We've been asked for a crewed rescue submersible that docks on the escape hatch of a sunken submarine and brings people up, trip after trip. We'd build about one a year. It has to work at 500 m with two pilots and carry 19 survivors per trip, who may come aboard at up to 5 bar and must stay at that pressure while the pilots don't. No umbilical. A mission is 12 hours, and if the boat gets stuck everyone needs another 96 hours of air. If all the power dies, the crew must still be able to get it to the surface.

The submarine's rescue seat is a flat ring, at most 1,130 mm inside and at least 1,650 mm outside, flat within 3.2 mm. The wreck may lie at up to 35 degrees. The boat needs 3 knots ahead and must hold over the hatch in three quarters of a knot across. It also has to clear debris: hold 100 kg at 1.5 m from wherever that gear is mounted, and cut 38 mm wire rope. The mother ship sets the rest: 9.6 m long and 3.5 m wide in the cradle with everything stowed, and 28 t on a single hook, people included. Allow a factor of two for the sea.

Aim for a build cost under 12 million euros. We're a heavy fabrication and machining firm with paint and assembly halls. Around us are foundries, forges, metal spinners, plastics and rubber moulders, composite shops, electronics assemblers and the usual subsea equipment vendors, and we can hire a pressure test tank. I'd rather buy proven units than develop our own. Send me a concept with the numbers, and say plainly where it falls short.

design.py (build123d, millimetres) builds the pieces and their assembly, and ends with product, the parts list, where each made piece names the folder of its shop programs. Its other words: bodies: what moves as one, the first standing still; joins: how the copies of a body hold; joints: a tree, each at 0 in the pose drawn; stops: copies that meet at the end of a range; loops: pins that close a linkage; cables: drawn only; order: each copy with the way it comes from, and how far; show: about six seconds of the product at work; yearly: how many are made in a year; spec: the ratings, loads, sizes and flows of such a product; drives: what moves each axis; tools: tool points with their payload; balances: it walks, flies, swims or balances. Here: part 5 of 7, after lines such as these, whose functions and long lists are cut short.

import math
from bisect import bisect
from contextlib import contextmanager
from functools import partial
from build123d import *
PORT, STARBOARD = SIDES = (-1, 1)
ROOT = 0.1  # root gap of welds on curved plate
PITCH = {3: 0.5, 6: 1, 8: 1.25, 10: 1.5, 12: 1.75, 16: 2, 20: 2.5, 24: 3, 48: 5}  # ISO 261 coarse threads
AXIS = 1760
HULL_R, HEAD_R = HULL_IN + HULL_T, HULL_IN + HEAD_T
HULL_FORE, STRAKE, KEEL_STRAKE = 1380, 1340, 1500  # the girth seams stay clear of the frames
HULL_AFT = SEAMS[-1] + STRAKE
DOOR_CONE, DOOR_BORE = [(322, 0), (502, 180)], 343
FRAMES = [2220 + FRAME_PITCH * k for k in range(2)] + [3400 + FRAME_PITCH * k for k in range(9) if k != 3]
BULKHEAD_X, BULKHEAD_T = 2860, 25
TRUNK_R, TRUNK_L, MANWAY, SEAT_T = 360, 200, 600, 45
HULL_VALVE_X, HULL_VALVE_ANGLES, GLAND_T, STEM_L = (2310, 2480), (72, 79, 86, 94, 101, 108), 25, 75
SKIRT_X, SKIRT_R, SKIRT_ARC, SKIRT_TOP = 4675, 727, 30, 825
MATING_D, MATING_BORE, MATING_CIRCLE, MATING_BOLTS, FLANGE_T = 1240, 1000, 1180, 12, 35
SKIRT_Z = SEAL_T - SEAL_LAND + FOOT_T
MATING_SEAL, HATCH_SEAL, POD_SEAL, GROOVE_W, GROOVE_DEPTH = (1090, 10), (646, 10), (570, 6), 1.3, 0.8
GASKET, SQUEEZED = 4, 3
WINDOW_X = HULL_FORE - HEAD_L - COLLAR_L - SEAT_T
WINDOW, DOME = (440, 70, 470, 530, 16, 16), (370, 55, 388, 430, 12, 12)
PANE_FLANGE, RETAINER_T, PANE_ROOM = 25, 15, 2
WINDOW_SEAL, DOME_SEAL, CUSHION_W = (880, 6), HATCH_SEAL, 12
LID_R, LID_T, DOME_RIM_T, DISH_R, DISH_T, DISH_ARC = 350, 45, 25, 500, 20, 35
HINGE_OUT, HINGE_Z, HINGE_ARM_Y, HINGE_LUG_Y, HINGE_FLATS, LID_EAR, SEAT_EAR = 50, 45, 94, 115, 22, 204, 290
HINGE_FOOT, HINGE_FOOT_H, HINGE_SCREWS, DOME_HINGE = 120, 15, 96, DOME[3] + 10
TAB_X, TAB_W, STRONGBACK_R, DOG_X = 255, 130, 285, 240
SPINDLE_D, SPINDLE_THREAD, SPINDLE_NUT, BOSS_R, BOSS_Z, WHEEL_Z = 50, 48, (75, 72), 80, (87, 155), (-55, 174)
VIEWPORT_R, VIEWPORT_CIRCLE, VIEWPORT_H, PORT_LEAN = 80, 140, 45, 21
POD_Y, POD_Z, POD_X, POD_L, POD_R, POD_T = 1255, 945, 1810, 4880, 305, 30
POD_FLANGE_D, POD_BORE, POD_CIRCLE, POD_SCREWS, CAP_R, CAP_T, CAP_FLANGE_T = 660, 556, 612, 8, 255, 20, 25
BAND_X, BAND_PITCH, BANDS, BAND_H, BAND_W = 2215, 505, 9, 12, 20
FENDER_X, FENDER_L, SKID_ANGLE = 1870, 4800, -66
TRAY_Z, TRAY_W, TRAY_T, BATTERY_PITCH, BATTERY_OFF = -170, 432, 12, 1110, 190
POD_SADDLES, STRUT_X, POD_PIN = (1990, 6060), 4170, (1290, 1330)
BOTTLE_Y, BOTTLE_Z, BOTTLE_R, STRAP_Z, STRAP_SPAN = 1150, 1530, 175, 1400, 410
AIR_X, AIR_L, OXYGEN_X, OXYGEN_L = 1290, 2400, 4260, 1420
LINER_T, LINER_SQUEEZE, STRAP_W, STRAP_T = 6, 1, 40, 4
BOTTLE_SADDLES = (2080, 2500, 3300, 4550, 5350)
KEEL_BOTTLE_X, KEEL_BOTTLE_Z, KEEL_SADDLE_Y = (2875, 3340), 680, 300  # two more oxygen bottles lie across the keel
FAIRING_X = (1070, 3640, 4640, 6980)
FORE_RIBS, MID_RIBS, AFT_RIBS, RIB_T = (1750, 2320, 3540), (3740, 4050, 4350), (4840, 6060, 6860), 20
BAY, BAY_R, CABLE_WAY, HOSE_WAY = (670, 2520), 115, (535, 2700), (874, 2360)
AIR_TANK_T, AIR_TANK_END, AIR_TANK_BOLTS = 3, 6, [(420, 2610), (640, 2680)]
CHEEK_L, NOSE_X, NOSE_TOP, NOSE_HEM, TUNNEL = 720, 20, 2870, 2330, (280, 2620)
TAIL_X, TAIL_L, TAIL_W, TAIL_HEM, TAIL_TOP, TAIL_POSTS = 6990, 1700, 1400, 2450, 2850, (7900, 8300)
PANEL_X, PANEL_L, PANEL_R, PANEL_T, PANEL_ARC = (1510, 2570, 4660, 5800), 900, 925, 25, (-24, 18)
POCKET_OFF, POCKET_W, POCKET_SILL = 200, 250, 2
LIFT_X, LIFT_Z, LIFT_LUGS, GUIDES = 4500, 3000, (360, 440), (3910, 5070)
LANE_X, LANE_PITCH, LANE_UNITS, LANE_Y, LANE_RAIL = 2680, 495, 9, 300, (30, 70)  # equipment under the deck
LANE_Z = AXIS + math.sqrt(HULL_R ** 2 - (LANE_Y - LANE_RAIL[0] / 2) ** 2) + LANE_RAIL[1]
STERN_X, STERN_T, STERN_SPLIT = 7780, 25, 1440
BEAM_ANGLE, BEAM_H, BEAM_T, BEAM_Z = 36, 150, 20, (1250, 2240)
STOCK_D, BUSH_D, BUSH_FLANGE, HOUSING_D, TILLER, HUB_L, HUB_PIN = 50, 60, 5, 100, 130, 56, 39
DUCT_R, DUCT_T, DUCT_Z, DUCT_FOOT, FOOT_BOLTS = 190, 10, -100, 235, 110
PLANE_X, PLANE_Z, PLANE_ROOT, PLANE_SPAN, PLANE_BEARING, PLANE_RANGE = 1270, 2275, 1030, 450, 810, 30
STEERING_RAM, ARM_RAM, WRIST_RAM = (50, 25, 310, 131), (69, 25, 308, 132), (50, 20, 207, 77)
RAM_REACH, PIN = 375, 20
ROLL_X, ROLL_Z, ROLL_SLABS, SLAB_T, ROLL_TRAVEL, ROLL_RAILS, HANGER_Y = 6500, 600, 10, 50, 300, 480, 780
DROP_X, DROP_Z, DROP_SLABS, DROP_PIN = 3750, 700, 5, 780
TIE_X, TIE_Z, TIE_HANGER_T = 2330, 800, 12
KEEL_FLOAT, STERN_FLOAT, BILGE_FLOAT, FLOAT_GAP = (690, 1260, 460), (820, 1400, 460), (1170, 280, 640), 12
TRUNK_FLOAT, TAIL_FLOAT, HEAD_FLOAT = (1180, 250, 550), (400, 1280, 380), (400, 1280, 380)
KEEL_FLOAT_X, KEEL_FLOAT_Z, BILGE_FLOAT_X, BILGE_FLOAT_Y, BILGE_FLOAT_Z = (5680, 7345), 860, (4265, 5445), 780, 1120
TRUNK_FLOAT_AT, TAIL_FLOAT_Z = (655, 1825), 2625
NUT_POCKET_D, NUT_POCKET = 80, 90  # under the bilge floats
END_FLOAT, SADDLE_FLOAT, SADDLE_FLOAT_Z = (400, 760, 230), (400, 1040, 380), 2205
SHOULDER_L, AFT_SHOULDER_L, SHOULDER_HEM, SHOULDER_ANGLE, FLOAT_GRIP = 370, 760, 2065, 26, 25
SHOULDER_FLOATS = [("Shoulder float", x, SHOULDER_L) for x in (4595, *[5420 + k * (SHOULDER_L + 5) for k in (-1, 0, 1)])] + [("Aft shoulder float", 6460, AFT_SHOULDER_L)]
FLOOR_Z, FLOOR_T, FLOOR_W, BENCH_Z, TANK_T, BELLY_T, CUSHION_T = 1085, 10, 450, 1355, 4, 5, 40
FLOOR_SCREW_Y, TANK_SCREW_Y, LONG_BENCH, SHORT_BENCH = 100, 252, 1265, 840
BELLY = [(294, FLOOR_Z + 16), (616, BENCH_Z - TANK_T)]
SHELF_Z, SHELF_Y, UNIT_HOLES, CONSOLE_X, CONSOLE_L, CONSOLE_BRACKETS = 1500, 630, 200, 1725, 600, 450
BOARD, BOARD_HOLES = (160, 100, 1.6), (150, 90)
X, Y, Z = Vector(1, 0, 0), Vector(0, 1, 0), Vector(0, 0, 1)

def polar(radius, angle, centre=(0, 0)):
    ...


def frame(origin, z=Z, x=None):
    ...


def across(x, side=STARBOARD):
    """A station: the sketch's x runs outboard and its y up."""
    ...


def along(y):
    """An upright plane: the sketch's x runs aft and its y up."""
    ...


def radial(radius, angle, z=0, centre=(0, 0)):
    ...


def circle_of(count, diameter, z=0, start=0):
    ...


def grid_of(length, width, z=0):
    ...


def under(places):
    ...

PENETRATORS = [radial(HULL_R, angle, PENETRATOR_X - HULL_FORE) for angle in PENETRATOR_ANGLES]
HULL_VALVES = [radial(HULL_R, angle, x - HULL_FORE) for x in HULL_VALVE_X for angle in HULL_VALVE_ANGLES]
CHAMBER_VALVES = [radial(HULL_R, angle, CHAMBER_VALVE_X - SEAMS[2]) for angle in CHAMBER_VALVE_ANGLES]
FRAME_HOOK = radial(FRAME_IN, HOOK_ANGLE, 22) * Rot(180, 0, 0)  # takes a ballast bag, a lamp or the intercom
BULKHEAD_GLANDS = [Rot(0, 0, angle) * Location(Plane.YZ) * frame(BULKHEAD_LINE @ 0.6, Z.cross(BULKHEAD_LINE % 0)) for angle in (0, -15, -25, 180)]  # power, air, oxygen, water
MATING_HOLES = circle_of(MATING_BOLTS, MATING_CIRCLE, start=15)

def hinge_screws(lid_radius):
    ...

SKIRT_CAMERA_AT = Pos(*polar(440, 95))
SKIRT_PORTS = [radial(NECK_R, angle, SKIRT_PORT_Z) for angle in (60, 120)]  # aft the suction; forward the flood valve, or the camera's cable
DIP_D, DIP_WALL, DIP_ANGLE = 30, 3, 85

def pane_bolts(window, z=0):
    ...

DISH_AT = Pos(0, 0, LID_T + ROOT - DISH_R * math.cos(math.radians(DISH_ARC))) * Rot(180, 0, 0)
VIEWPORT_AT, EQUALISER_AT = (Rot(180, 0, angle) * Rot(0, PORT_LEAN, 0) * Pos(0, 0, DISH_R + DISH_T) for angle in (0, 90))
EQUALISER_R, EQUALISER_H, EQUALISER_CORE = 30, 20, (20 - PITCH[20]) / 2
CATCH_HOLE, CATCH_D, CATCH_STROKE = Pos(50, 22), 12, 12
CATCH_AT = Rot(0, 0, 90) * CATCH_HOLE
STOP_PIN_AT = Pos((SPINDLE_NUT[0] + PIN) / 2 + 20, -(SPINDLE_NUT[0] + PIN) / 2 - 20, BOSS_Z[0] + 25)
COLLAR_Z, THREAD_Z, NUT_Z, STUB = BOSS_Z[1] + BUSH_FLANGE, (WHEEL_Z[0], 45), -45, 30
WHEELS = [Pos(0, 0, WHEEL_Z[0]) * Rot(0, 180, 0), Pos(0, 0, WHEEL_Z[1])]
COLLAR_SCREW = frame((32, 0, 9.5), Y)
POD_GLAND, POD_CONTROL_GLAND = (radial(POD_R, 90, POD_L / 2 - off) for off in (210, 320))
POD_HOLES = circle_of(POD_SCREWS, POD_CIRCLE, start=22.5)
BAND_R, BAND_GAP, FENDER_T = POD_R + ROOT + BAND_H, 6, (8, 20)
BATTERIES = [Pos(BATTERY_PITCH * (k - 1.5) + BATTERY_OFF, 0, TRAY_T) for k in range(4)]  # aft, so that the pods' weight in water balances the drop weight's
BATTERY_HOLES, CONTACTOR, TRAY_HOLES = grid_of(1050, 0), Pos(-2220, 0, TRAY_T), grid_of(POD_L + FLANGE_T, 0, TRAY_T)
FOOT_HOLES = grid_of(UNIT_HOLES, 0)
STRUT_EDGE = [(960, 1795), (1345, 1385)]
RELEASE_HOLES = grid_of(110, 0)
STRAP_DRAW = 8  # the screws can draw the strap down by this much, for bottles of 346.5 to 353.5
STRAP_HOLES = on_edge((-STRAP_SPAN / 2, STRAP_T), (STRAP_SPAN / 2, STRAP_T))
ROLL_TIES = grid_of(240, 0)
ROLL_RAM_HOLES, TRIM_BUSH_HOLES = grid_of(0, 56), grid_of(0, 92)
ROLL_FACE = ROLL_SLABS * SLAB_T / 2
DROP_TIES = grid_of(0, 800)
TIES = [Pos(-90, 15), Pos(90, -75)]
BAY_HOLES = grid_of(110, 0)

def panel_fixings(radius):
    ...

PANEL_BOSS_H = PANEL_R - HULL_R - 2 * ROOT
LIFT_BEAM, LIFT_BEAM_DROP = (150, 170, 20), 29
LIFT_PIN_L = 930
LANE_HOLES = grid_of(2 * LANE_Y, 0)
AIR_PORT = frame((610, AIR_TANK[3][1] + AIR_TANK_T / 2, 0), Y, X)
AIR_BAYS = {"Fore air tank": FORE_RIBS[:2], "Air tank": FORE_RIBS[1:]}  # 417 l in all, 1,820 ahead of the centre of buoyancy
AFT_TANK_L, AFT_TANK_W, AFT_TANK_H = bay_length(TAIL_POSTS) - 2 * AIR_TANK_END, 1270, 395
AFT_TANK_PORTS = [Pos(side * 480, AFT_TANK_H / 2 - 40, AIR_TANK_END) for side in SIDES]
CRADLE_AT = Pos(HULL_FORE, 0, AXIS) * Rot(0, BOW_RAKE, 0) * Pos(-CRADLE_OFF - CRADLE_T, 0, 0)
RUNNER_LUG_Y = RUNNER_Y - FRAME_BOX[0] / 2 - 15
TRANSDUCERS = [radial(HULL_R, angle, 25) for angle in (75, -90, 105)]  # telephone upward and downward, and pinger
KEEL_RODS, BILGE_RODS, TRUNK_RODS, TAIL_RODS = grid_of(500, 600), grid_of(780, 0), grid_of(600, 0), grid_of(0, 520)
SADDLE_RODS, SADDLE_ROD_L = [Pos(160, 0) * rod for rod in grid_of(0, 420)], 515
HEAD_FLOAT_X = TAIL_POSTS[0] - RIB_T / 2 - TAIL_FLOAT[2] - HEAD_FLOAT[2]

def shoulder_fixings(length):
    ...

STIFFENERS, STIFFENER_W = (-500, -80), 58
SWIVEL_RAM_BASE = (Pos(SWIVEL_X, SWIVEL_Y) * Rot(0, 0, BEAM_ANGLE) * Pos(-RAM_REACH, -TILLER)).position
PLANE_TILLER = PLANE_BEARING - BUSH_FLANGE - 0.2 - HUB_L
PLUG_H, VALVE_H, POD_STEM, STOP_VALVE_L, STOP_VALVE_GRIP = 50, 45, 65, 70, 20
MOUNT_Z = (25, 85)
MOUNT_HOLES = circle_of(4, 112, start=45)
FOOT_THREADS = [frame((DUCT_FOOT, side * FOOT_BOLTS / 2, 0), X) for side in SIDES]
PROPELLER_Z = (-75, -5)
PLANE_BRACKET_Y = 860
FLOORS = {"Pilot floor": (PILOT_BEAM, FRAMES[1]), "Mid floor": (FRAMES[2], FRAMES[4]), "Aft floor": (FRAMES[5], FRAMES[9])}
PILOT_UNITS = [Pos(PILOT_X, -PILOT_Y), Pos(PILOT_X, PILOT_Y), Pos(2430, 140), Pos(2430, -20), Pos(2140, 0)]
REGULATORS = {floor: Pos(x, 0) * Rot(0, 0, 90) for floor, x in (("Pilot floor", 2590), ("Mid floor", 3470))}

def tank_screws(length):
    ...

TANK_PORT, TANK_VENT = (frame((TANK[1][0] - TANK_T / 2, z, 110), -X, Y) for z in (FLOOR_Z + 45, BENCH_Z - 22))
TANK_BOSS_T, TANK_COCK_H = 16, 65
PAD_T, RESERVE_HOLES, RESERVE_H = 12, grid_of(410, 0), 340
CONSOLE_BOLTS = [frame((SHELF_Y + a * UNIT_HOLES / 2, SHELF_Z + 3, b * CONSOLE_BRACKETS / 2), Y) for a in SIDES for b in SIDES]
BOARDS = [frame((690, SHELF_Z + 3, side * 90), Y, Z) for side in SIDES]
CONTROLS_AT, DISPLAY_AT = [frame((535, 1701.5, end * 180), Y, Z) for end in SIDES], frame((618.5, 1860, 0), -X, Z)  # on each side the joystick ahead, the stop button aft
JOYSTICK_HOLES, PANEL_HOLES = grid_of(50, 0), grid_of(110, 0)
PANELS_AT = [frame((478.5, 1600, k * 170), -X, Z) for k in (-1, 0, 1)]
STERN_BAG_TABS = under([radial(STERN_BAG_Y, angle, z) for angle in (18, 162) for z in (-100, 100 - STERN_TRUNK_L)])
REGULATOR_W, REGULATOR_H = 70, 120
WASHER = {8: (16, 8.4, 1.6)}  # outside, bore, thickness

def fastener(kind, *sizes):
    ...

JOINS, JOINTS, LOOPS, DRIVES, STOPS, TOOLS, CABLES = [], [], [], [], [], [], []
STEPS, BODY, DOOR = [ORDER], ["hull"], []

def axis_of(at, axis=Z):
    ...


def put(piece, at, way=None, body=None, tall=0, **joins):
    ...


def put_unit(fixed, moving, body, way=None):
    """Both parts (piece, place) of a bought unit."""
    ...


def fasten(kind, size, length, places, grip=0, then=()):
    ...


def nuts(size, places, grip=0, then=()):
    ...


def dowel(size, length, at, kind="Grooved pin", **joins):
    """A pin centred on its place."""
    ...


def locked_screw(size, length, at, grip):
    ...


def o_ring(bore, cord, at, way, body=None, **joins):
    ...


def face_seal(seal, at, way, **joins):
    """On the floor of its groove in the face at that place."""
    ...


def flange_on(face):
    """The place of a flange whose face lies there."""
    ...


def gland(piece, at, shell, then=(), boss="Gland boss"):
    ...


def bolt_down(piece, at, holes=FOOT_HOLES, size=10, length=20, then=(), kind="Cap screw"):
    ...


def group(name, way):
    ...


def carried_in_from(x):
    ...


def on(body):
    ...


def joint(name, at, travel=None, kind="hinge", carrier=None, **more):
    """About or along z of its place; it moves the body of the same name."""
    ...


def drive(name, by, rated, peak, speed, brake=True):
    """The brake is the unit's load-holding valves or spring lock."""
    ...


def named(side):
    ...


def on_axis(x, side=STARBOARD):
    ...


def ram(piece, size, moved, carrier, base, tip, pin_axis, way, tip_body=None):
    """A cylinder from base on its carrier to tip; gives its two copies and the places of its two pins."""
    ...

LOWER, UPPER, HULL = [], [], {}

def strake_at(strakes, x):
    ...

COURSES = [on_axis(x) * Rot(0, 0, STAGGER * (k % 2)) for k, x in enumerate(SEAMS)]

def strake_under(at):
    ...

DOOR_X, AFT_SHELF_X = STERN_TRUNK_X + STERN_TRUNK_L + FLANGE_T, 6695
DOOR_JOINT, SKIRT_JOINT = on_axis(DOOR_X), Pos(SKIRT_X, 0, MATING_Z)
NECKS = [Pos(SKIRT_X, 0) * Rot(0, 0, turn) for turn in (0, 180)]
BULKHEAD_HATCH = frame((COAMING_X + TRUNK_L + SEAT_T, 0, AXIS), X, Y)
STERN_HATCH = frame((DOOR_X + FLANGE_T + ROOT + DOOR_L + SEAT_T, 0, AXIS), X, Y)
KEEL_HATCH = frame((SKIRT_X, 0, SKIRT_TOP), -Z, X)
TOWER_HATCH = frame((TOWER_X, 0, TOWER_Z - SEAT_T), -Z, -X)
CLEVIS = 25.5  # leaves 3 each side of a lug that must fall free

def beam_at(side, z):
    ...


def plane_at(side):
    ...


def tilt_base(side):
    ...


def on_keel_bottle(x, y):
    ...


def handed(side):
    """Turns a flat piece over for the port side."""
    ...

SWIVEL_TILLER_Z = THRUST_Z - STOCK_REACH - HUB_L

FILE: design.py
def weld_lugs():
    for side in SIDES:
        out, rising = Y * side * 400, Vector(0, side * 400, 400)
        ribs = {x: put("Fore rib" if x in FORE_RIBS else "Aft rib", across(x, side), out, weld=strake_at(UPPER, x)) for x in FORE_RIBS + MID_RIBS + AFT_RIBS}
        bow_rib = put("Bow rib", across(FAIRING_X[0] + RIB_T / 2, side), rising, weld=HULL["bow"])
        put("Plane ram lug", along(side * (PLANE_TILLER + 10)) * Pos(PLANE_X + RAM_REACH, PLANE_Z + TILLER), out, weld=ribs[FORE_RIBS[0]])
        bracket = put("Plane bracket", along(side * PLANE_BRACKET_Y), out, weld=[bow_rib, ribs[FORE_RIBS[0]]])
        HULL["plane", side] = put("Stock housing", plane_at(side) * Pos(0, 0, PLANE_BEARING), out, weld=bracket)
        put("Tilt bracket", tilt_base(side), rising, weld=[ribs[x] for x in MID_RIBS[1:]])
        put("Equipment rail", Pos(LANE_X + LANE_PITCH * (LANE_UNITS - 1) / 2, side * LANE_Y, LANE_Z), Z * 600, weld=UPPER)
        HULL["lift", side] = [put(piece, along(side * y) * Pos(LIFT_X, LIFT_Z), Z * 600, weld=strake_at(UPPER, LIFT_X)) for piece, y in zip(("Inner lift lug", "Outer lift lug"), LIFT_LUGS)]
        for x in POD_SADDLES:
            put("Pod saddle", across(x, side), out, weld=strake_at(LOWER, x))
        for x in BOTTLE_SADDLES:
            put("Bottle saddle", across(x, side), out, weld=strake_at(LOWER, x))
        cheeks = HULL["strut", side] = [put("Strut cheek", across(STRUT_X + way * CLEVIS, side), out, weld=strake_at(LOWER, STRUT_X + way * CLEVIS)) for way in SIDES]
        top, slope = Vector(*STRUT_EDGE[0]), Vector(*STRUT_EDGE[1]) - Vector(*STRUT_EDGE[0])
        put("Strut back", across(STRUT_X, side) * frame(top, slope, -Z) * Pos(0, 6, 20), out, weld=cheeks)
        HULL["runner", side] = put("Runner lug", along(side * RUNNER_LUG_Y), Z * -400, weld=LOWER[0])
        hanger = put("Rail hanger", along(side * (HANGER_Y + 10)) * Pos(ROLL_X, ROLL_Z), Z * -800, weld=strake_at(LOWER, ROLL_X))
        HULL["tie", side] = put("Tie hanger", along(side * (HANGER_Y + TIE_HANGER_T / 2)) * Pos(TIE_X, TIE_Z), Z * -800, weld=LOWER[0])
        for plate, x, y in ((hanger, ROLL_X, HANGER_Y + 20), (HULL["tie", side], TIE_X, HANGER_Y + TIE_HANGER_T)):
            put("Anode", frame((x, side * y, 1280), Y * side, X), out, weld=plate)
        for x in (middle + rod.position.X for middle in BILGE_FLOAT_X for rod in BILGE_RODS):
            put("Bilge hanger", across(x, side), out, weld=strake_at(LOWER, x))
        for x in PANEL_X:
            for at in (on_axis(x + PANEL_L / 2, side) * at for at in panel_fixings(HULL_R)):
                put("Panel boss", at, out, weld=strake_under(at))
        for _, x, length in SHOULDER_FLOATS:
            for at in (across(x, side) * at for at in shoulder_fixings(length)):
                put("Panel boss", at * Pos(0, 0, -PANEL_BOSS_H), out, weld=strake_under(at))
        HULL["frame", side] = put("Stern frame", across(STERN_X, side), out * 2, weld=HULL["trunk"])
    plate = put("Stern plate", across(STERN_X), Z * -900, weld=[HULL["trunk"], *(HULL["frame", side] for side in SIDES)])
    for side in SIDES:
        put("Swivel ram lug", Pos(SWIVEL_RAM_BASE.X, side * SWIVEL_RAM_BASE.Y, SWIVEL_TILLER_Z + 10) * Rot(0, 0, 180), X * 800, weld=plate)
        for z, root, level in zip(BEAM_Z, (plate, HULL["frame", side]), ("lower", "upper")):
            with group(f"{named(side)} {level} beam", X * 800):
                web = put("Beam web", beam_at(side, z) * along(0))
                flanges = [put("Beam flange", beam_at(side, z + BEAM_H / 2 + way * (BEAM_H - BEAM_T) / 2) * handed(side), Z * way * 50, weld=[web, root]) for way in SIDES]
                for x in STIFFENERS:
                    put("Beam stiffener", beam_at(side, z) * across(x) * Pos(side * (10 + STIFFENER_W / 2), BEAM_H / 2), axis_of(beam_at(side, z), Y) * side * 100, weld=[web, *flanges])
                HULL["swivel", side, z] = put("Stock housing", beam_at(side, z), Z * 200, weld=flanges)
    for at in TIES:
        put("Cross tie", along(HANGER_Y) * Pos(TIE_X, TIE_Z) * at, Z * -400, weld=[HULL["tie", side] for side in SIDES])
    HULL["drop"] = [put("Drop hanger", across(DROP_X + way * CLEVIS), Z * -400, weld=strake_at(LOWER, DROP_X)) for way in SIDES]
    stations = [middle + rod.position.X for middle in KEEL_FLOAT_X for rod in KEEL_RODS[::2]]
    for x, piece in zip(stations, ["Keel hanger"] * 2 + ["Head hanger", "Cone hanger"]):
        put(piece, across(x), Z * -600, weld=HULL["stern head"] if x > HULL_AFT else strake_at(LOWER, x))
    for x in KEEL_BOTTLE_X:
        for side in SIDES:
            put("Keel saddle", on_keel_bottle(x, side * KEEL_SADDLE_Y), Z * -600, weld=strake_at(LOWER, x))
    for x in TAIL_POSTS:
        put("Tail post", across(x), Z * 900, weld=HULL["trunk"])
    put("Lift beam", along(0) * Pos(LIFT_X, LIFT_Z - LIFT_BEAM_DROP), Z * 300, weld=[HULL["lift", side][0] for side in SIDES])
    put("Lift pin", along(LIFT_PIN_L / 2) * Pos(LIFT_X, LIFT_Z), Y * 1900, weld=[HULL["lift", side][1] for side in SIDES])
    put("Bow cradle", CRADLE_AT * across(0), X * -900, weld=HULL["bow"])
    put("Bow thruster post", across(TUNNEL[0] + DUCT_FOOT), X * -200, weld=HULL["window"])


def fit_pane(window, pieces, at, seal):
    gasket, glass, spacer, retainer = pieces
    way = axis_of(at) * 500
    face_seal(seal, at, way)
    acrylic = put(glass, at, way)
    put(gasket, at * Pos(0, 0, PANE_FLANGE - SQUEEZED), way, glue=acrylic)
    put(spacer, at, way)
    put(retainer, at * Pos(0, 0, PANE_FLANGE), way)
    fasten("Cap screw", window[4], 60, [at * hole for hole in pane_bolts(window)], PANE_FLANGE + RETAINER_T)


def fit_wheel(at, way, piece="Handwheel"):
    wheel = put(piece, at, way)
    pin = at * radial(0, 0, STUB / 2)
    put(fastener("Grooved pin", 10, 50), pin * Pos(0, 0, -25), [axis_of(pin) * (70 if piece == "Handwheel" else 110), *way], press=wheel)


def steel_lid(where, at, rim):
    """The dish and what passes through it; gives the spindle and the stop pin."""
    off, port, valve = axis_of(at) * 350, at * DISH_AT * VIEWPORT_AT, at * DISH_AT * EQUALISER_AT
    dish = put("Hatch dish", at * DISH_AT, off, weld=rim)
    boss = put("Spindle boss", at, -off, weld=dish)
    put("Viewport boss", port, off, weld=dish)
    put("Equaliser boss", valve, off, weld=dish)
    glass = put("Viewport", port, axis_of(port) * 100)
    put("Viewport gasket", port * Pos(0, 0, VIEWPORT_H - SQUEEZED), axis_of(port) * 100, glue=glass)
    put("Viewport retainer", port * Pos(0, 0, VIEWPORT_H), axis_of(port) * 100)
    fasten("Button screw", 8, 20, [port * hole for hole in circle_of(3, VIEWPORT_CIRCLE, VIEWPORT_H)], 8)
    put("Equalising valve", valve * Pos(0, 0, EQUALISER_H), axis_of(valve) * 100)
    stop = dowel(PIN, 100, at * STOP_PIN_AT * Pos(0, 0, -50) * Rot(180, 0, 0), "Parallel pin", press=boss)
    o_ring(SPINDLE_D - 1, 6, at * Pos(0, 0, BOSS_Z[0] + 14), off, press=boss)
    put("Stock bush", at * Pos(0, 0, BOSS_Z[1]) * Rot(180, 0, 0), off, press=boss)
    with on(f"{where} spindle"):
        spindle = put("Hatch spindle", at, off)
        collar_at = at * Pos(0, 0, BOSS_Z[0] - 19.3)
        put("Spindle collar", collar_at, -off, clamp=spindle)
        fasten("Cap screw", 8, 25, [collar_at * COLLAR_SCREW], 8, [-off])
        if where in ("tower", "bulkhead"):
            fit_wheel(at * WHEELS[1] * Rot(0, 0, 180 * (where == "tower")), [off], "Small handwheel" if where == "tower" else "Handwheel")
    return spindle, stop


def fit_strongback(where, at, spindle, stop, behind):
    name = f"{where} strongback"
    with group(name, behind), on(name):
        nut = put("Spindle nut", at * Pos(0, 0, NUT_Z))
        bars = [put("Strongback", at * along(side * (SPINDLE_NUT[0] / 2 + 10)), axis_of(at, Y) * side * 50, weld=nut) for side in SIDES]
    if where == "tower":
        STEPS[-1][-1]["turn"] = {"at": at.position, "axis": axis_of(at), "angle": 89}
    with on(f"{where} spindle"), carried_in_from(None):
        fit_wheel(at * WHEELS[0], behind)
    joint(f"{where} spindle", at, [0, 90], carrier=f"{where} hatch", holds_by=[bars[0], HULL[where]])
    joint(name, at, [-90, 0], "screw", f"{where} spindle", pitch=PITCH[SPINDLE_THREAD], after={f"{where} spindle": 90})
    STOPS.extend({"joint": f"{where} spindle", "at": angle, "between": [bars[0], stop]} for angle in (0, 90))
    return {"after": {f"{where} spindle": 90}, "holds_by": [bars[0], HULL[where]]}


def fit_dog_stud(at):
    stud_at, off = at * Pos(DOG_X, 0), axis_of(at) * 200
    knob_at, below = stud_at * Pos(0, 0, -SEAT_T) * Rot(180, 0, 0), [off * -0.5, X * -DOG_X, off * 3]
    put("Dog sleeve", stud_at, off, weld=HULL["dome"])
    stud = put(fastener("Tie rod", PIN, 175), stud_at * Pos(0, 0, DOME_RIM_T + 20), off * 1.5, "dome dog")
    knob = put("Dog knob", knob_at, below, "dome knob")
    put(fastener("Lock nut", PIN), knob_at * Pos(0, 0, 48 + 2 * PITCH[PIN]), [off * -0.2, *below[1:]], "dome dog")
    joint("dome dog", stud_at, after={"dome knob": -720}, holds_by=[knob, HULL["dome"]])
    joint("dome knob", stud_at, [-720, 0], "screw", "dome dog", pitch=PITCH[PIN])
    return stud


def hang_hatch(where, at, way, behind=None, off=None):
    """The lid comes that way, the small parts from off, and the strongback from behind the seat. The lugs are screwed down with the lid lying on its seat."""
    seat, name, radius, off = HULL[where], f"{where} hatch", DOME_HINGE if where == "dome" else LID_R, off or axis_of(at) * 150
    pin = at * along(0) * Pos(-radius - HINGE_OUT, HINGE_Z)
    catch = pin * CATCH_AT * Pos(0, 0, HINGE_LUG_Y + 10)
    face_seal(HATCH_SEAL, at, off, snap=seat)
    stud = where == "dome" and fit_dog_stud(at)
    with group(name, way), on(name):
        rim = put("Dome rim" if where == "dome" else "Hatch rim", at)
        case, _ = put_unit(("Balance case", pin * Pos(0, 0, 10 - HINGE_ARM_Y)), ("Balance arbor", pin), "hull", off)
        arms = [put("Hinge arm", pin * Pos(0, 0, side * HINGE_ARM_Y), off, weld=[rim, case]) for side in SIDES]
        with on("hull"):
            for side in SIDES:
                put("Hinge lug", pin * Pos(0, 0, side * HINGE_LUG_Y), off)
            for hole in hinge_screws(radius):
                put(fastener("Cap screw", 10, 30), at * hole * Pos(0, 0, HINGE_FOOT_H), off)
            put("Hinge bolt", pin * Pos(0, 0, -HINGE_LUG_Y - 10), axis_of(pin) * -280)
            nuts(16, [pin], HINGE_LUG_Y + 10)
            plunger = put_unit(("Catch body", catch), ("Catch pin", catch), f"{where} catch", axis_of(catch) * 40)
        if where == "dome":
            for side in SIDES:
                put("Dome grip", at * Rot(0, 0, side * 50) * Pos(0, 0, DOME_RIM_T / 2), off, weld=rim)
            dog = put("Hatch dog", at * Pos(DOG_X, 0, DOME_RIM_T), off, "dome dog", weld=stud)
            fit_pane(DOME, ("Dome gasket", "Dome", "Dome spacer", "Dome retainer"), at * Pos(0, 0, DOME_RIM_T), DOME_SEAL)
        else:
            lock = steel_lid(where, at, rim)
    joint(name, pin, [0, 90])
    hinge = JOINTS[-1]
    hinge.update({"after": {"dome knob": -720, "dome dog": 90}, "holds_by": [dog, rim]} if where == "dome" else fit_strongback(where, at, *lock, behind))
    STOPS.append({"joint": name, "at": 90, "between": [arms[0], seat]})
    joint(f"{where} catch", *under([catch]), [0, CATCH_STROKE], "slide", after={**hinge["after"], name: 90}, holds_by=plunger)
    STOPS.append({"joint": f"{where} catch", "at": CATCH_STROKE, "between": plunger[::-1]})


def fit_bench(side, x, length, cushion):
    kind, at = "Long" if length == LONG_BENCH else "Short", across(x, side)
    low, high = Vector(*BELLY[0]), Vector(*BELLY[1])
    with group(f"{named(side)} bench at {x:.0f}", [Vector(0 if cushion else -20, 0, 20), Y * -side * 426, Z * 500, X * (DOOR[0] - x)]):
        shell = put(f"{kind} tank", at)
        belly = put(f"{kind} tank belly", at * frame((low + high) / 2, (high - low).cross(Z), high - low), Z * -300, weld=shell)
        for end in SIDES:
            put("Tank end", across(x + end * (length + TANK_T) / 2, side), X * end * 50, weld=[shell, belly])
        put("Tank boss", at * TANK_PORT, Y * -side * 50, weld=shell)
        if cushion:
            put(f"{kind} cushion", across(x - length / 2) * Pos(side * 455, BENCH_Z + CUSHION_T / 2), Z * 50, glue=shell)
        else:
            for place, holes in zip(PAD_X, (RESERVE_HOLES, FOOT_HOLES)):
                for hole in holes:
                    put("Equipment pad", Pos(place, side * PAD_Y, BENCH_Z) * hole, Z * 50, weld=shell)
        put("Tank cock", at * TANK_PORT * Pos(0, 0, TANK_BOSS_T), Y * -side * 50)
        put("Tank vent", at * TANK_VENT, Y * -side * 50)
    fasten("Button screw", 8, 20, [at * hole for hole in tank_screws(length)])


def fit_console(side):
    at, (ahead, aft) = across(CONSOLE_X, side), CONTROLS_AT[::side]
    with group(f"{named(side)} console", [Vector(0, -side * 630, 20), X * -1700]):
        console = put("Console", at)
        for board in (at * place for place in BOARDS):
            holes = [board * hole for hole in grid_of(*BOARD_HOLES)]
            for hole in holes:
                put("Board standoff", hole, Z * 500)
            put("Valve driver board", board * Pos(0, 0, 10), Z * 500)
            fasten("Cap screw", 3, 6, holes, 10 + BOARD[2])
        for piece, place, holes in (("Display", at * DISPLAY_AT, FOOT_HOLES), ("Joystick", at * ahead, JOYSTICK_HOLES)):
            put(piece, place, axis_of(place) * 300)
            fasten("Cap screw", 6, 12, under([place * hole for hole in holes]), 3)
        for piece, place in zip(("Breaker panel", "Telephone panel" if side == PORT else "Monitor panel", "Gas panel")[::side], PANELS_AT):
            put("Console grommet", at * place, axis_of(at * place) * 30, snap=console)
            put(piece, at * place, axis_of(at * place) * 300)
            fasten("Cap screw", 6, 12, under([at * place * hole for hole in PANEL_HOLES]), 3)
        put("Stop button", at * aft, Z * 350)
        put("Stop button nut", at * aft * Pos(0, 0, -9), Z * -60)
    for hole in (at * hole for hole in CONSOLE_BOLTS):
        fasten("Cap screw", 10, 20, [hole], then=[X * (CONSOLE_X + CONSOLE_L / 2 + 25 - hole.position.X)])


def lay_floor(piece):
    start, end = FLOORS[piece]
    at = Pos((start + end) / 2, 0, FLOOR_Z)
    put(piece, at, Z * 600)
    fasten("Button screw", 8, 20, [at * hole for hole in grid_of(end - start, 2 * FLOOR_SCREW_Y)], FLOOR_T)


def fit_regulator(floor):
    bolt_down("Tank regulator", Pos(0, 0, FLOOR_Z + FLOOR_T) * REGULATORS[floor], then=[Z * REGULATOR_H])


def stop_valve(fitting_at, then):
    """On the inner end of a through-hull fitting's stem."""
    at = fitting_at * Pos(0, 0, STOP_VALVE_GRIP - STEM_L) * Rot(180, 0, 0)
    put("Stop valve", at, [axis_of(at) * 30, then])


BENCHES = ((FRAMES[3], LONG_BENCH), (FRAMES[6], LONG_BENCH), (sum(FRAMES[8:]) / 2, SHORT_BENCH))
TRIM_X = sum(FRAMES[:2]) / 2
PAD_X, PAD_Y = (TRIM_X - 170, TRIM_X + 200), 470
BAG_X = {PORT: FRAMES[4:9], STARBOARD: FRAMES[3:9]}  # the bulkhead hatch opens to port
ON_HOOKS = {FRAMES[0]: "Cabin lamp", FRAMES[2]: "Cabin lamp", FRAMES[3]: "Intercom", FRAMES[9]: "Cabin lamp"}


def fit_cabins():
    with carried_in_from(-700):
        lay_floor("Pilot floor")
        for side, units in zip(SIDES, (("Emergency battery", "Scrubber"), ("Emergency battery", "Trim pump"))):
            fit_bench(side, TRIM_X, SHORT_BENCH, False)
            for x, piece, holes in zip(PAD_X, units, (RESERVE_HOLES, FOOT_HOLES)):
                bolt_down(piece, Pos(x, side * PAD_Y, BENCH_Z + PAD_T), holes)
            fit_console(side)
        hang_hatch("tower", TOWER_HATCH, [Z * (AXIS + 30 - TOWER_HATCH.position.Z), X * -1900], [Z * 900])
        for piece, at in zip(("Reducing valve", "Gyro", "Hand pump"), PILOT_UNITS[2:]):
            bolt_down(piece, Pos(0, 0, FLOOR_Z + FLOOR_T) * at)
        fit_regulator("Pilot floor")
        for seat in (Pos(0, 0, FLOOR_Z + FLOOR_T) * at for at in PILOT_UNITS[:2]):
            put("Pilot seat", seat, [Z * 380, X * -500], tall=520)
            fasten("Cap screw", 10, 20, [seat * hole for hole in FOOT_HOLES], 10)
    with carried_in_from(9600):
        lay_floor("Mid floor")
        lay_floor("Aft floor")
        for side in SIDES:
            for x, length in BENCHES[::-1]:
                fit_bench(side, x, length, True)
            bolt_down("Scrubber" if side == PORT else "Extinguisher", Pos(AFT_SHELF_X, side * SHELF_Y, SHELF_Z) * Rot(0, 0, 90), length=30, then=[X * -145])
            bolt_down("Extinguisher" if side == PORT else "Mask manifold", Pos(SKIRT_X, side * SHELF_Y, SHELF_Z) * Rot(0, 0, 90), length=30, then=[X * 175])
        fit_regulator("Mid floor")
        for k, at in enumerate(on_axis(BULKHEAD_X) * at for at in BULKHEAD_GLANDS):
            put("Hull valve" if k else "Penetrator", at, axis_of(at) * 250)
    for x, piece in ON_HOOKS.items():
        with carried_in_from(-700 if x < BULKHEAD_X else 9600):
            hook = on_axis(x, PORT) * FRAME_HOOK
            put(piece, hook, axis_of(hook) * 60)
    hang_hatch("bulkhead", BULKHEAD_HATCH, [X * 4200, Y * 60, X * 1600], [X * -3200], X * 5800)
    for side in SIDES:
        for x in BAG_X[side]:
            put("Ballast bag", on_axis(x, side), [Y * -side * 503, Z * -69, X * (9600 - x)])
            with carried_in_from(9600):
                fasten("Cap screw", 10, 20, [on_axis(x, side) * FRAME_HOOK], 4)
    for piece, places in (("Hull penetrator", PENETRATORS), ("Hull valve", HULL_VALVES)):
        for at in places:
            gland(piece, on_axis(HULL_FORE) * at, UPPER[0], [Z * 500])
    for piece, at in zip(("Hull valve", "Hull valve", "Relief valve"), CHAMBER_VALVES):
        gland(piece, COURSES[2] * at, UPPER[2], [Z * 500])
    with carried_in_from(-700):
        for at in HULL_VALVES:
            stop_valve(COURSES[0] * at * Pos(0, 0, GLAND_T), Z * -300)
        for at in BULKHEAD_GLANDS[1:]:
            stop_valve(on_axis(BULKHEAD_X) * at, X * -70)
    with carried_in_from(9600):
        for at in CHAMBER_VALVES:
            stop_valve(COURSES[2] * at * Pos(0, 0, GLAND_T), Z * -300)

def close_hull():
    fit_pane(WINDOW, ("Window gasket", "Bow window", "Window spacer", "Window retainer"), on_axis(WINDOW_X, PORT), WINDOW_SEAL)
    for neck, at, pieces in zip(HULL["neck"], NECKS, (("Hull valve", "Flood valve"), ("Hull penetrator", "Hull valve"))):
        for piece, port in zip(pieces, SKIRT_PORTS):
            gland(piece, at * port, neck)
    hang_hatch("keel", KEEL_HATCH, Z * -400, [Z * 830, X * 4600])
    put("Skirt camera", KEEL_HATCH * SKIRT_CAMERA_AT, Z * -200)
    for piece, at, shell in zip(("Transducer", "Transducer", "Pinger"), (on_axis(HULL_FORE) * at for at in TRANSDUCERS), (UPPER[0], LOWER[0], UPPER[0])):
        way = [axis_of(at) * 20, Y * math.copysign(160, at.position.Y), Z * math.copysign(400, at.position.Z - AXIS)]
        put("Panel boss", at, way, weld=shell)
        put(piece, at * Pos(0, 0, PANEL_BOSS_H), way)
    put("Stern trim bag", DOOR_JOINT, X * 700)
    fasten("Cap screw", 10, 20, [DOOR_JOINT * tab for tab in STERN_BAG_TABS], 4)
    face_seal(MATING_SEAL, DOOR_JOINT, X * 100)
    with group("stern door", X * 400):
        flange = put("Mating flange", flange_on(*under([DOOR_JOINT])))
        cone = put("Door cone", on_axis(DOOR_X + FLANGE_T + ROOT + DOOR_CONE[1][1], PORT), X * 100, weld=flange)
        HULL["stern"] = put("Hatch seat", STERN_HATCH, X * 100, weld=cone)
        hang_hatch("stern", STERN_HATCH, X * 400, [X * -400])
    fasten("Hex bolt", 20, 70, [DOOR_JOINT * hole for hole in MATING_HOLES], FLANGE_T)
    with group("skirt", Z * -400):
        flange = put("Sealing flange", flange_on(SKIRT_JOINT))
        rim = frame((SKIRT_X, 0, SKIRT_Z), -Z, X)
        skirt = put("Skirt", rim, Z * -200, weld=flange)
        foot = put("Skirt foot", rim, Z * -100, weld=skirt)
        for side in SIDES:
            put("Dip pipe", NECKS[0] * Rot(0, 0, side * DIP_ANGLE) * along(0), Z * -700, weld=[skirt, foot])
        put("Skirt seal", Pos(SKIRT_X, 0, 0), Z * -100, glue=foot)
        face_seal(MATING_SEAL, SKIRT_JOINT, Z * 100)
    fasten("Hex bolt", 20, 70, [SKIRT_JOINT * hole for hole in MATING_HOLES], FLANGE_T)


def fit_release(name, cheeks, x, y, z, way=-X):
    at = frame(Vector(x, y, z) + way * (CLEVIS + 10), way, Y)
    for end, cheek in zip(SIDES, cheeks):
        put("Clevis washer", frame((x + end * (CLEVIS - 10), y, z), X * -end), Y * math.copysign(700, y), glue=cheek)
    unit = put_unit(("Release barrel", at), ("Release pin", at), name, way * 90)
    fasten("Hex bolt", 12, 35, [at * hole for hole in RELEASE_HOLES], 15)
    joint(name, at, [0, 70], "slide")
    drive(name, unit, 20000, 25000, 30)


def tie_together(at, length, grip):
    put(fastener("Tie rod", 20, length), at * Pos(0, 0, length / 2), axis_of(at) * length)
    nuts(20, [at, *under([at])], grip / 2)


def fit_weights():
    at = frame((ROLL_X, 0, ROLL_Z), Y, X)
    rails = [at * rail for rail in grid_of(ROLL_RAILS, 0)]
    with group("roll trim", Z * -500):
        with on("roll weight"):
            put("Trim open plate", at * Pos(0, 0, -ROLL_FACE - 10))
            for k in range(ROLL_SLABS):
                put("Trim slab", at * Pos(0, 0, (k + 0.5) * SLAB_T - ROLL_FACE), Y * 60)
            put("Trim end plate", at * Pos(0, 0, ROLL_FACE + 10), Y * 60)
            for tie in ROLL_TIES:
                tie_together(at * tie, 600, 2 * ROLL_FACE + 40)
            for seat in (rail * Pos(0, 0, ROLL_FACE + 20) for rail in rails + under(rails)):
                put("Trim bush", seat, axis_of(seat) * 60)
                holes = [seat * hole for hole in TRIM_BUSH_HOLES]
                for hole in holes:
                    put(fastener("Washer", 8), hole * Pos(0, 0, 12), axis_of(seat) * 30)
                fasten("Cap screw", 8, 25, holes, 12 + WASHER[8][2])
        unit = put_unit(("Trim ram barrel", at * Pos(0, 0, -HANGER_Y)), ("Trim ram rod", at * Pos(0, 0, ROLL_FACE)), "roll weight", Y * -650)
        with on("roll weight"):
            nuts(20, [at], ROLL_FACE + 20)
        for rail in rails:
            put("Trim rail", rail, Y * 1600)
    fasten("Hex bolt", 20, 70, rails + under(rails), HANGER_Y + 20)
    fasten("Hex bolt", 12, 45, under([at * hole for hole in ROLL_RAM_HOLES]), HANGER_Y + 20)
    joint("roll weight", at, [-ROLL_TRAVEL, ROLL_TRAVEL], "slide")
    drive("roll weight", unit, 40000, 60000, 50)
    with group("drop weight", Z * -900):
        for k in range(DROP_SLABS):
            slab = put("Drop slab", Pos(DROP_X, 0, DROP_Z + (k - DROP_SLABS) * SLAB_T), Z * 60 if k else None)
        put("Drop lug", across(DROP_X), Z * 60, weld=slab)
        for tie in DROP_TIES:
            tie_together(Pos(DROP_X, 0, DROP_Z - DROP_SLABS * SLAB_T / 2) * tie, DROP_SLABS * SLAB_T + 60, DROP_SLABS * SLAB_T)
    fit_release("weight release", HULL["drop"], DROP_X, 0, DROP_PIN, X)


def fit_keel_bottles():
    for side, x in zip(SIDES, KEEL_BOTTLE_X):
        with group(f"{named(side)} keel bottle", Z * -900):
            bottle = put("Oxygen bottle", on_keel_bottle(x, OXYGEN_L / 2))
            liners = [put("Bottle liner", on_keel_bottle(x, end * KEEL_SADDLE_Y + STRAP_W / 2), Y * end * OXYGEN_L, press=bottle) for end in SIDES]
        for end, liner in zip(SIDES, liners):
            at = on_keel_bottle(x, end * KEEL_SADDLE_Y) * Rot(0, 0, 180) * Pos(0, STRAP_Z + STRAP_DRAW - BOTTLE_Z)
            put("Bottle strap", at, [Z * -10, Y * end * (OXYGEN_L / 2 + 30 - KEEL_SADDLE_Y), Z * -900], clamp=liner)
            fasten("Cap screw", 10, 30, [at * hole for hole in STRAP_HOLES])


def float_nut(at, grip, sunk=0):
    put("Float washer", at * Pos(0, 0, grip), axis_of(at) * (40 + sunk))
    nuts(16, [at], grip + 6, [axis_of(at) * sunk] if sunk else ())


def hang_float(piece, size, rods, at, way, sunk=0):
    """On studs that go 25 deep into its hangers."""
    put(piece, at, way)
    grip = size[2] - sunk
    for rod in (at * rod for rod in rods):
        put(fastener("Tie rod", 16, grip + 55), rod * Pos(0, 0, grip + 30), axis_of(at) * 1200)
        float_nut(rod, grip, sunk)


def fit_floats():
    for piece, size, x in zip(("Keel float", "Stern float"), (KEEL_FLOAT, STERN_FLOAT), KEEL_FLOAT_X):
        hang_float(piece, size, KEEL_RODS, frame((x, 0, KEEL_FLOAT_Z), -Z, X), [Z * -10, X * 108, Z * -1200] if size == KEEL_FLOAT else Z * -1200)
    for side in SIDES:
        for x in BILGE_FLOAT_X:
            hang_float("Bilge float", BILGE_FLOAT, BILGE_RODS, frame((x, side * BILGE_FLOAT_Y, BILGE_FLOAT_Z), -Z, X), [Z * -10, Y * side * 140, Z * -1200], NUT_POCKET)
        at = frame((STERN_X + STERN_T / 2, side * TRUNK_FLOAT_AT[0], TRUNK_FLOAT_AT[1]), X, Z)
        hang_float("Trunk float", TRUNK_FLOAT, TRUNK_RODS, at, Z * 1700)
    saddle = frame((TAIL_POSTS[0] + RIB_T / 2, 0, SADDLE_FLOAT_Z), X, Z)
    put("Saddle float", saddle, Z * 900)
    for rod in (saddle * rod * Pos(0, 0, SADDLE_FLOAT[2] / 2) for rod in SADDLE_RODS):
        put(fastener("Tie rod", 16, SADDLE_ROD_L), rod * Pos(0, 0, SADDLE_ROD_L / 2), X * 600)
        for end in (rod, *under([rod])):
            nuts(16, [end], SADDLE_FLOAT[2] / 2 + RIB_T, [axis_of(end) * 10, Z * 700])
    fit_aft_air_tank()
    for piece, x in (("Tail float", HEAD_FLOAT_X + HEAD_FLOAT[2]), ("Head float", HEAD_FLOAT_X), ("End float", TAIL_POSTS[1] + RIB_T / 2)):
        put(piece, frame((x, 0, TAIL_FLOAT_Z), X, Z), Z * 600)
    first, stack = frame((HEAD_FLOAT_X, 0, TAIL_FLOAT_Z), X, Z), TAIL_POSTS[1] + RIB_T / 2 + END_FLOAT[2] - HEAD_FLOAT_X
    for rod in (first * rod for rod in TAIL_RODS):
        put(fastener("Tie rod", 16, stack + 60), rod * Pos(0, 0, stack + 30), X * (stack + 120))
        float_nut(rod, stack)
        float_nut(*under([rod]), 0)


AFT_TANK_AT = across(TAIL_POSTS[0] + RIB_T / 2 + AIR_TANK_END) * Pos(0, TAIL_FLOAT_Z)
AFT_TANK_BACK = AFT_TANK_AT * Pos(0, 0, AFT_TANK_L)


def fit_aft_air_tank():
    with group("aft air tank", Z * 600):
        front = put("Aft tank front", AFT_TANK_AT * Pos(0, 0, -AIR_TANK_END))
        sleeves = [put("Aft tank sleeve", AFT_TANK_AT * Rot(0, 0, 90) * rod, X * 50, weld=front) for rod in TAIL_RODS]
        back = put("Aft tank back", AFT_TANK_BACK, X * 50, weld=sleeves)
        put("Aft air tank", AFT_TANK_AT, Z * 450, weld=[front, back])
        for port in AFT_TANK_PORTS:
            gland("Blow valve", AFT_TANK_BACK * port, back, boss="Air tank boss")


def hang_pod(side):
    middle = POD_X + POD_L / 2
    at, outboard = across(middle) * Pos(side * POD_Y, POD_Z), across(0, side) * Pos(POD_Y, POD_Z)
    ends = [at * Rot(0, 180 * (end < 0), 0) * Pos(0, 0, POD_L / 2) for end in SIDES]
    tray = Pos(middle, side * POD_Y, POD_Z + TRAY_Z)
    with group(f"{named(side)} pod", Vector(0, side * 900, -1200)):
        tube = put("Pod tube", at)
        bands = [put("Pod band", Pos(BAND_X + k * BAND_PITCH + BAND_W / 2, 0) * outboard * Rot(0, 0, 180 + BAND_GAP / 2) * Pos(0, 0, -BAND_W / 2), X * (POD_L - k * BAND_PITCH), weld=tube) for k in range(BANDS)]
        for end in ends:
            put("Pod flange", end, axis_of(end) * 100, weld=tube)
        put("Pod lug", Pos(STRUT_X, 0) * outboard, Z * 200, weld=tube)
        for k in range(BANDS + 1):
            put("Skid lug", Pos(FENDER_X + 30 + k * BAND_PITCH, 0) * outboard * Rot(0, 0, SKID_ANGLE + 16), Y * side * 200, weld=tube)
        lines = [Pos(FENDER_X + FENDER_L / 2, 0) * outboard * Rot(0, 0, angle) for angle in (0, SKID_ANGLE)]
        bars = [put("Fender bar", line * Pos(BAND_R + FENDER_T[0] / 2, 0, -FENDER_L / 2), axis_of(line, X) * 200, weld=bands) for line in lines]
        for piece, port in (("Pod connector", POD_GLAND), ("Control connector", POD_CONTROL_GLAND)):
            gland(piece, at * port, tube, boss="Air tank boss")
        for line, bar in zip(lines, bars):
            put("Fender", line * Pos(BAND_R + FENDER_T[0] + FENDER_T[1] / 2, 0, 10 - FENDER_L / 2), axis_of(line, X) * 200, glue=bar)
        with group(f"{named(side)} battery", X * (POD_L + 200)):
            put("Battery tray", tray)
            for battery in BATTERIES:
                bolt_down("Traction battery", tray * battery, BATTERY_HOLES)
            bolt_down("Contactor box", tray * CONTACTOR)
        fasten("Cap screw", 10, 30, [tray * hole for hole in TRAY_HOLES])
        for end, which in zip(ends, ("fore", "aft")):
            cap = end * Pos(0, 0, FLANGE_T)
            face_seal(POD_SEAL, cap, axis_of(end) * 100)
            with group(f"{named(side)} {which} cap", axis_of(end) * 100):
                flange = put("Cap flange", cap * Pos(0, 0, CAP_FLANGE_T) * Rot(180, 0, 0))
                put("Pod cap", cap * Pos(0, 0, CAP_FLANGE_T) * Rot(180, 0, 0), axis_of(end) * 100, weld=flange)
            fasten("Hex bolt", 12, 45, [cap * hole for hole in POD_HOLES], CAP_FLANGE_T)
    fit_release(f"{named(side)} pod release", HULL["strut", side], STRUT_X, side * POD_PIN[0], POD_PIN[1])


def fit_air_tanks(side):
    for piece, ribs in AIR_BAYS.items():
        at = across(sum(ribs) / 2, side)
        with group(f"{named(side)} {piece.lower()}", Vector(0, side * 600, 800)):
            tank = put(piece, at)
            for x, end in zip(ribs, SIDES):
                put("Air tank end", across(x - end * (RIB_T + AIR_TANK_END) / 2, side), X * end * 50, weld=tank)
            gland("Blow valve", at * AIR_PORT, tank, boss="Air tank boss")
    for x, fore, aft in zip(FORE_RIBS, (0, AIR_TANK_END, AIR_TANK_END), (AIR_TANK_END, AIR_TANK_END, 0)):
        bolts = [frame((x, side * y, z), X) for y, z in AIR_TANK_BOLTS]
        fasten("Hex bolt", 16, 55, under(bolts), RIB_T / 2 + fore)
        nuts(16, bolts, RIB_T / 2 + aft, [X * 115, Z * 600])


def fit_flank(side):
    for k, x in enumerate(PANEL_X):
        at, hand = on_axis(x + PANEL_L / 2, side), side * (1 if k > 1 else -1)
        with group(f"{named(side)} panel {k + 1}", [Vector(0, side * 45, 30), Y * side * 600]):
            panel = put("Left side panel" if hand > 0 else "Right side panel", at)
            put("Step pocket", at * Pos(0, 0, hand * POCKET_OFF), Z * 300, glue=panel)
        fasten("Button screw", 10, 40, [at * hole for hole in panel_fixings(PANEL_R + PANEL_T)])
    rising = Vector(0, side * 600, 800)
    liners = {}

    def on_bottle(x):
        return across(x) * Pos(side * BOTTLE_Y, BOTTLE_Z)

    with group(f"{named(side)} air bottle", rising):
        bottle = put("Air bottle", on_bottle(AIR_X))
        put("Valve guard", on_bottle(AIR_X + AIR_L), X * 350)
        for x in BOTTLE_SADDLES[2::-1]:
            liners[x] = put("Bottle liner", on_bottle(x - STRAP_W / 2), X * -AIR_L, press=bottle)
    with group(f"{named(side)} oxygen bottle", rising):
        bottle = put("Oxygen bottle", on_bottle(OXYGEN_X))
        for x in BOTTLE_SADDLES[3:]:
            liners[x] = put("Bottle liner", on_bottle(x - STRAP_W / 2), X * OXYGEN_L, press=bottle)
    for x, liner in liners.items():
        at, end = across(x) * Pos(side * BOTTLE_Y, STRAP_Z + STRAP_DRAW), AIR_X - 30 if x < OXYGEN_X else OXYGEN_X + OXYGEN_L + 30
        put("Bottle strap", at, [Z * 10, X * (end - x), Y * side * 700], clamp=liner)
        fasten("Cap screw", 10, 30, [at * hole for hole in STRAP_HOLES])

    def rib_face(x, way):
        return frame((x + way * RIB_T / 2, side * BAY[0], BAY[1]), X * way, Y)

    for piece, *faces in (("Power pack", rib_face(AFT_RIBS[0], 1), rib_face(AFT_RIBS[1], -1)), ("Oil compensator", rib_face(MID_RIBS[2], 1)), ("Motor drive", rib_face(AFT_RIBS[2], -1))):
        put(piece, faces[0], rising)
        fasten("Hex bolt", 16, 55, under([face * hole for face in faces for hole in BAY_HOLES]), RIB_T)
    for piece, x, length in SHOULDER_FLOATS:
        put(piece, across(x, side), Vector(0, *polar(500, 90 - side * (90 - SHOULDER_ANGLE))))
        fasten("Button screw", 10, 40, [across(x, side) * boss for boss in shoulder_fixings(length)], FLOAT_GRIP)


def fit_lane():
    units = ("Junction box", "Valve pack", "Valve pack", "Valve pack", "Buoyancy block", "Dump compressor", "Buoyancy block", "Junction box", "Buoyancy block")
    for k, piece in enumerate(units):
        at = Pos(LANE_X + k * LANE_PITCH, 0, LANE_Z) * Rot(0, 0, 90)
        if piece == "Buoyancy block":
            put(piece, at, [Z * 40, X * 200, Z * 500] if k == 4 else Z * 500)
            fasten("Hex bolt", 12, 170, [at * hole for hole in LANE_HOLES], 150)
        else:
            bolt_down(piece, at, LANE_HOLES, 12, 35, kind="Hex bolt")


def small_thruster(name, at, way, grip):
    """Built on the bench, then bolted by its foot through a plate grip thick."""
    up, motor = axis_of(at) * 300, at * Pos(0, 0, MOUNT_Z[1])
    with group(f"{name} thruster", way):
        mount = put("Motor mount", at)
        struts = [put("Small strut", at * Rot(0, 0, angle) * along(0), up, weld=mount) for angle in (0, 120, 240)]
        duct = put("Small duct", at * Pos(0, 0, DUCT_Z), -up, weld=struts)
        put("Duct foot", at, axis_of(at, X) * 100, weld=duct)
        unit = put_unit(("Piston motor", motor), ("Piston motor shaft", at), f"{name} propeller", up)
        fasten("Cap screw", 10, 30, [motor * hole for hole in MOUNT_HOLES], 14)
        with on(f"{name} propeller"):
            put("Small propeller", at, -up)
            put("Propeller washer", at * Pos(0, 0, PROPELLER_Z[0] - 5), -up)
            locked_screw(10, 30, *under([at * Pos(0, 0, PROPELLER_Z[0])]), 5)
    fasten("Hex bolt", 12, grip + 20, [at * hole for hole in FOOT_THREADS], grip)
    joint(f"{name} propeller", at)
    drive(f"{name} propeller", unit, 45, 50, 7500, False)


def fit_bushes(housing, at):
    for end in (at, at * Pos(0, 0, BEAM_H) * Rot(180, 0, 0)):
        put("Stock bush", end, axis_of(end) * -55, press=housing)


def fit_tiller(name, hub_at, pointing, way):
    with group(f"{name} tiller", way):
        hub = put("Tiller hub", hub_at)
        at = frame((hub_at * Pos(0, 0, 10)).position, axis_of(hub_at), pointing)
        tiller = put("Tiller", at, pointing * 60, weld=hub)
        put("Tiller bush", at * Pos(TILLER, 0, -10), axis_of(at) * 40, press=tiller)
    return hub


def steer(name, base, tip, pin_axis, way, rated, speed):
    unit, pins = ram("Steering ram", STEERING_RAM, name, "hull", base, tip, pin_axis, way)
    for body, pin in zip(("barrel", "rod"), pins):
        with on(f"{name} {body}"):
            fasten("Pivot screw", PIN, 40, [pin], 27.5)
    drive(name, unit, rated, 1600, speed)
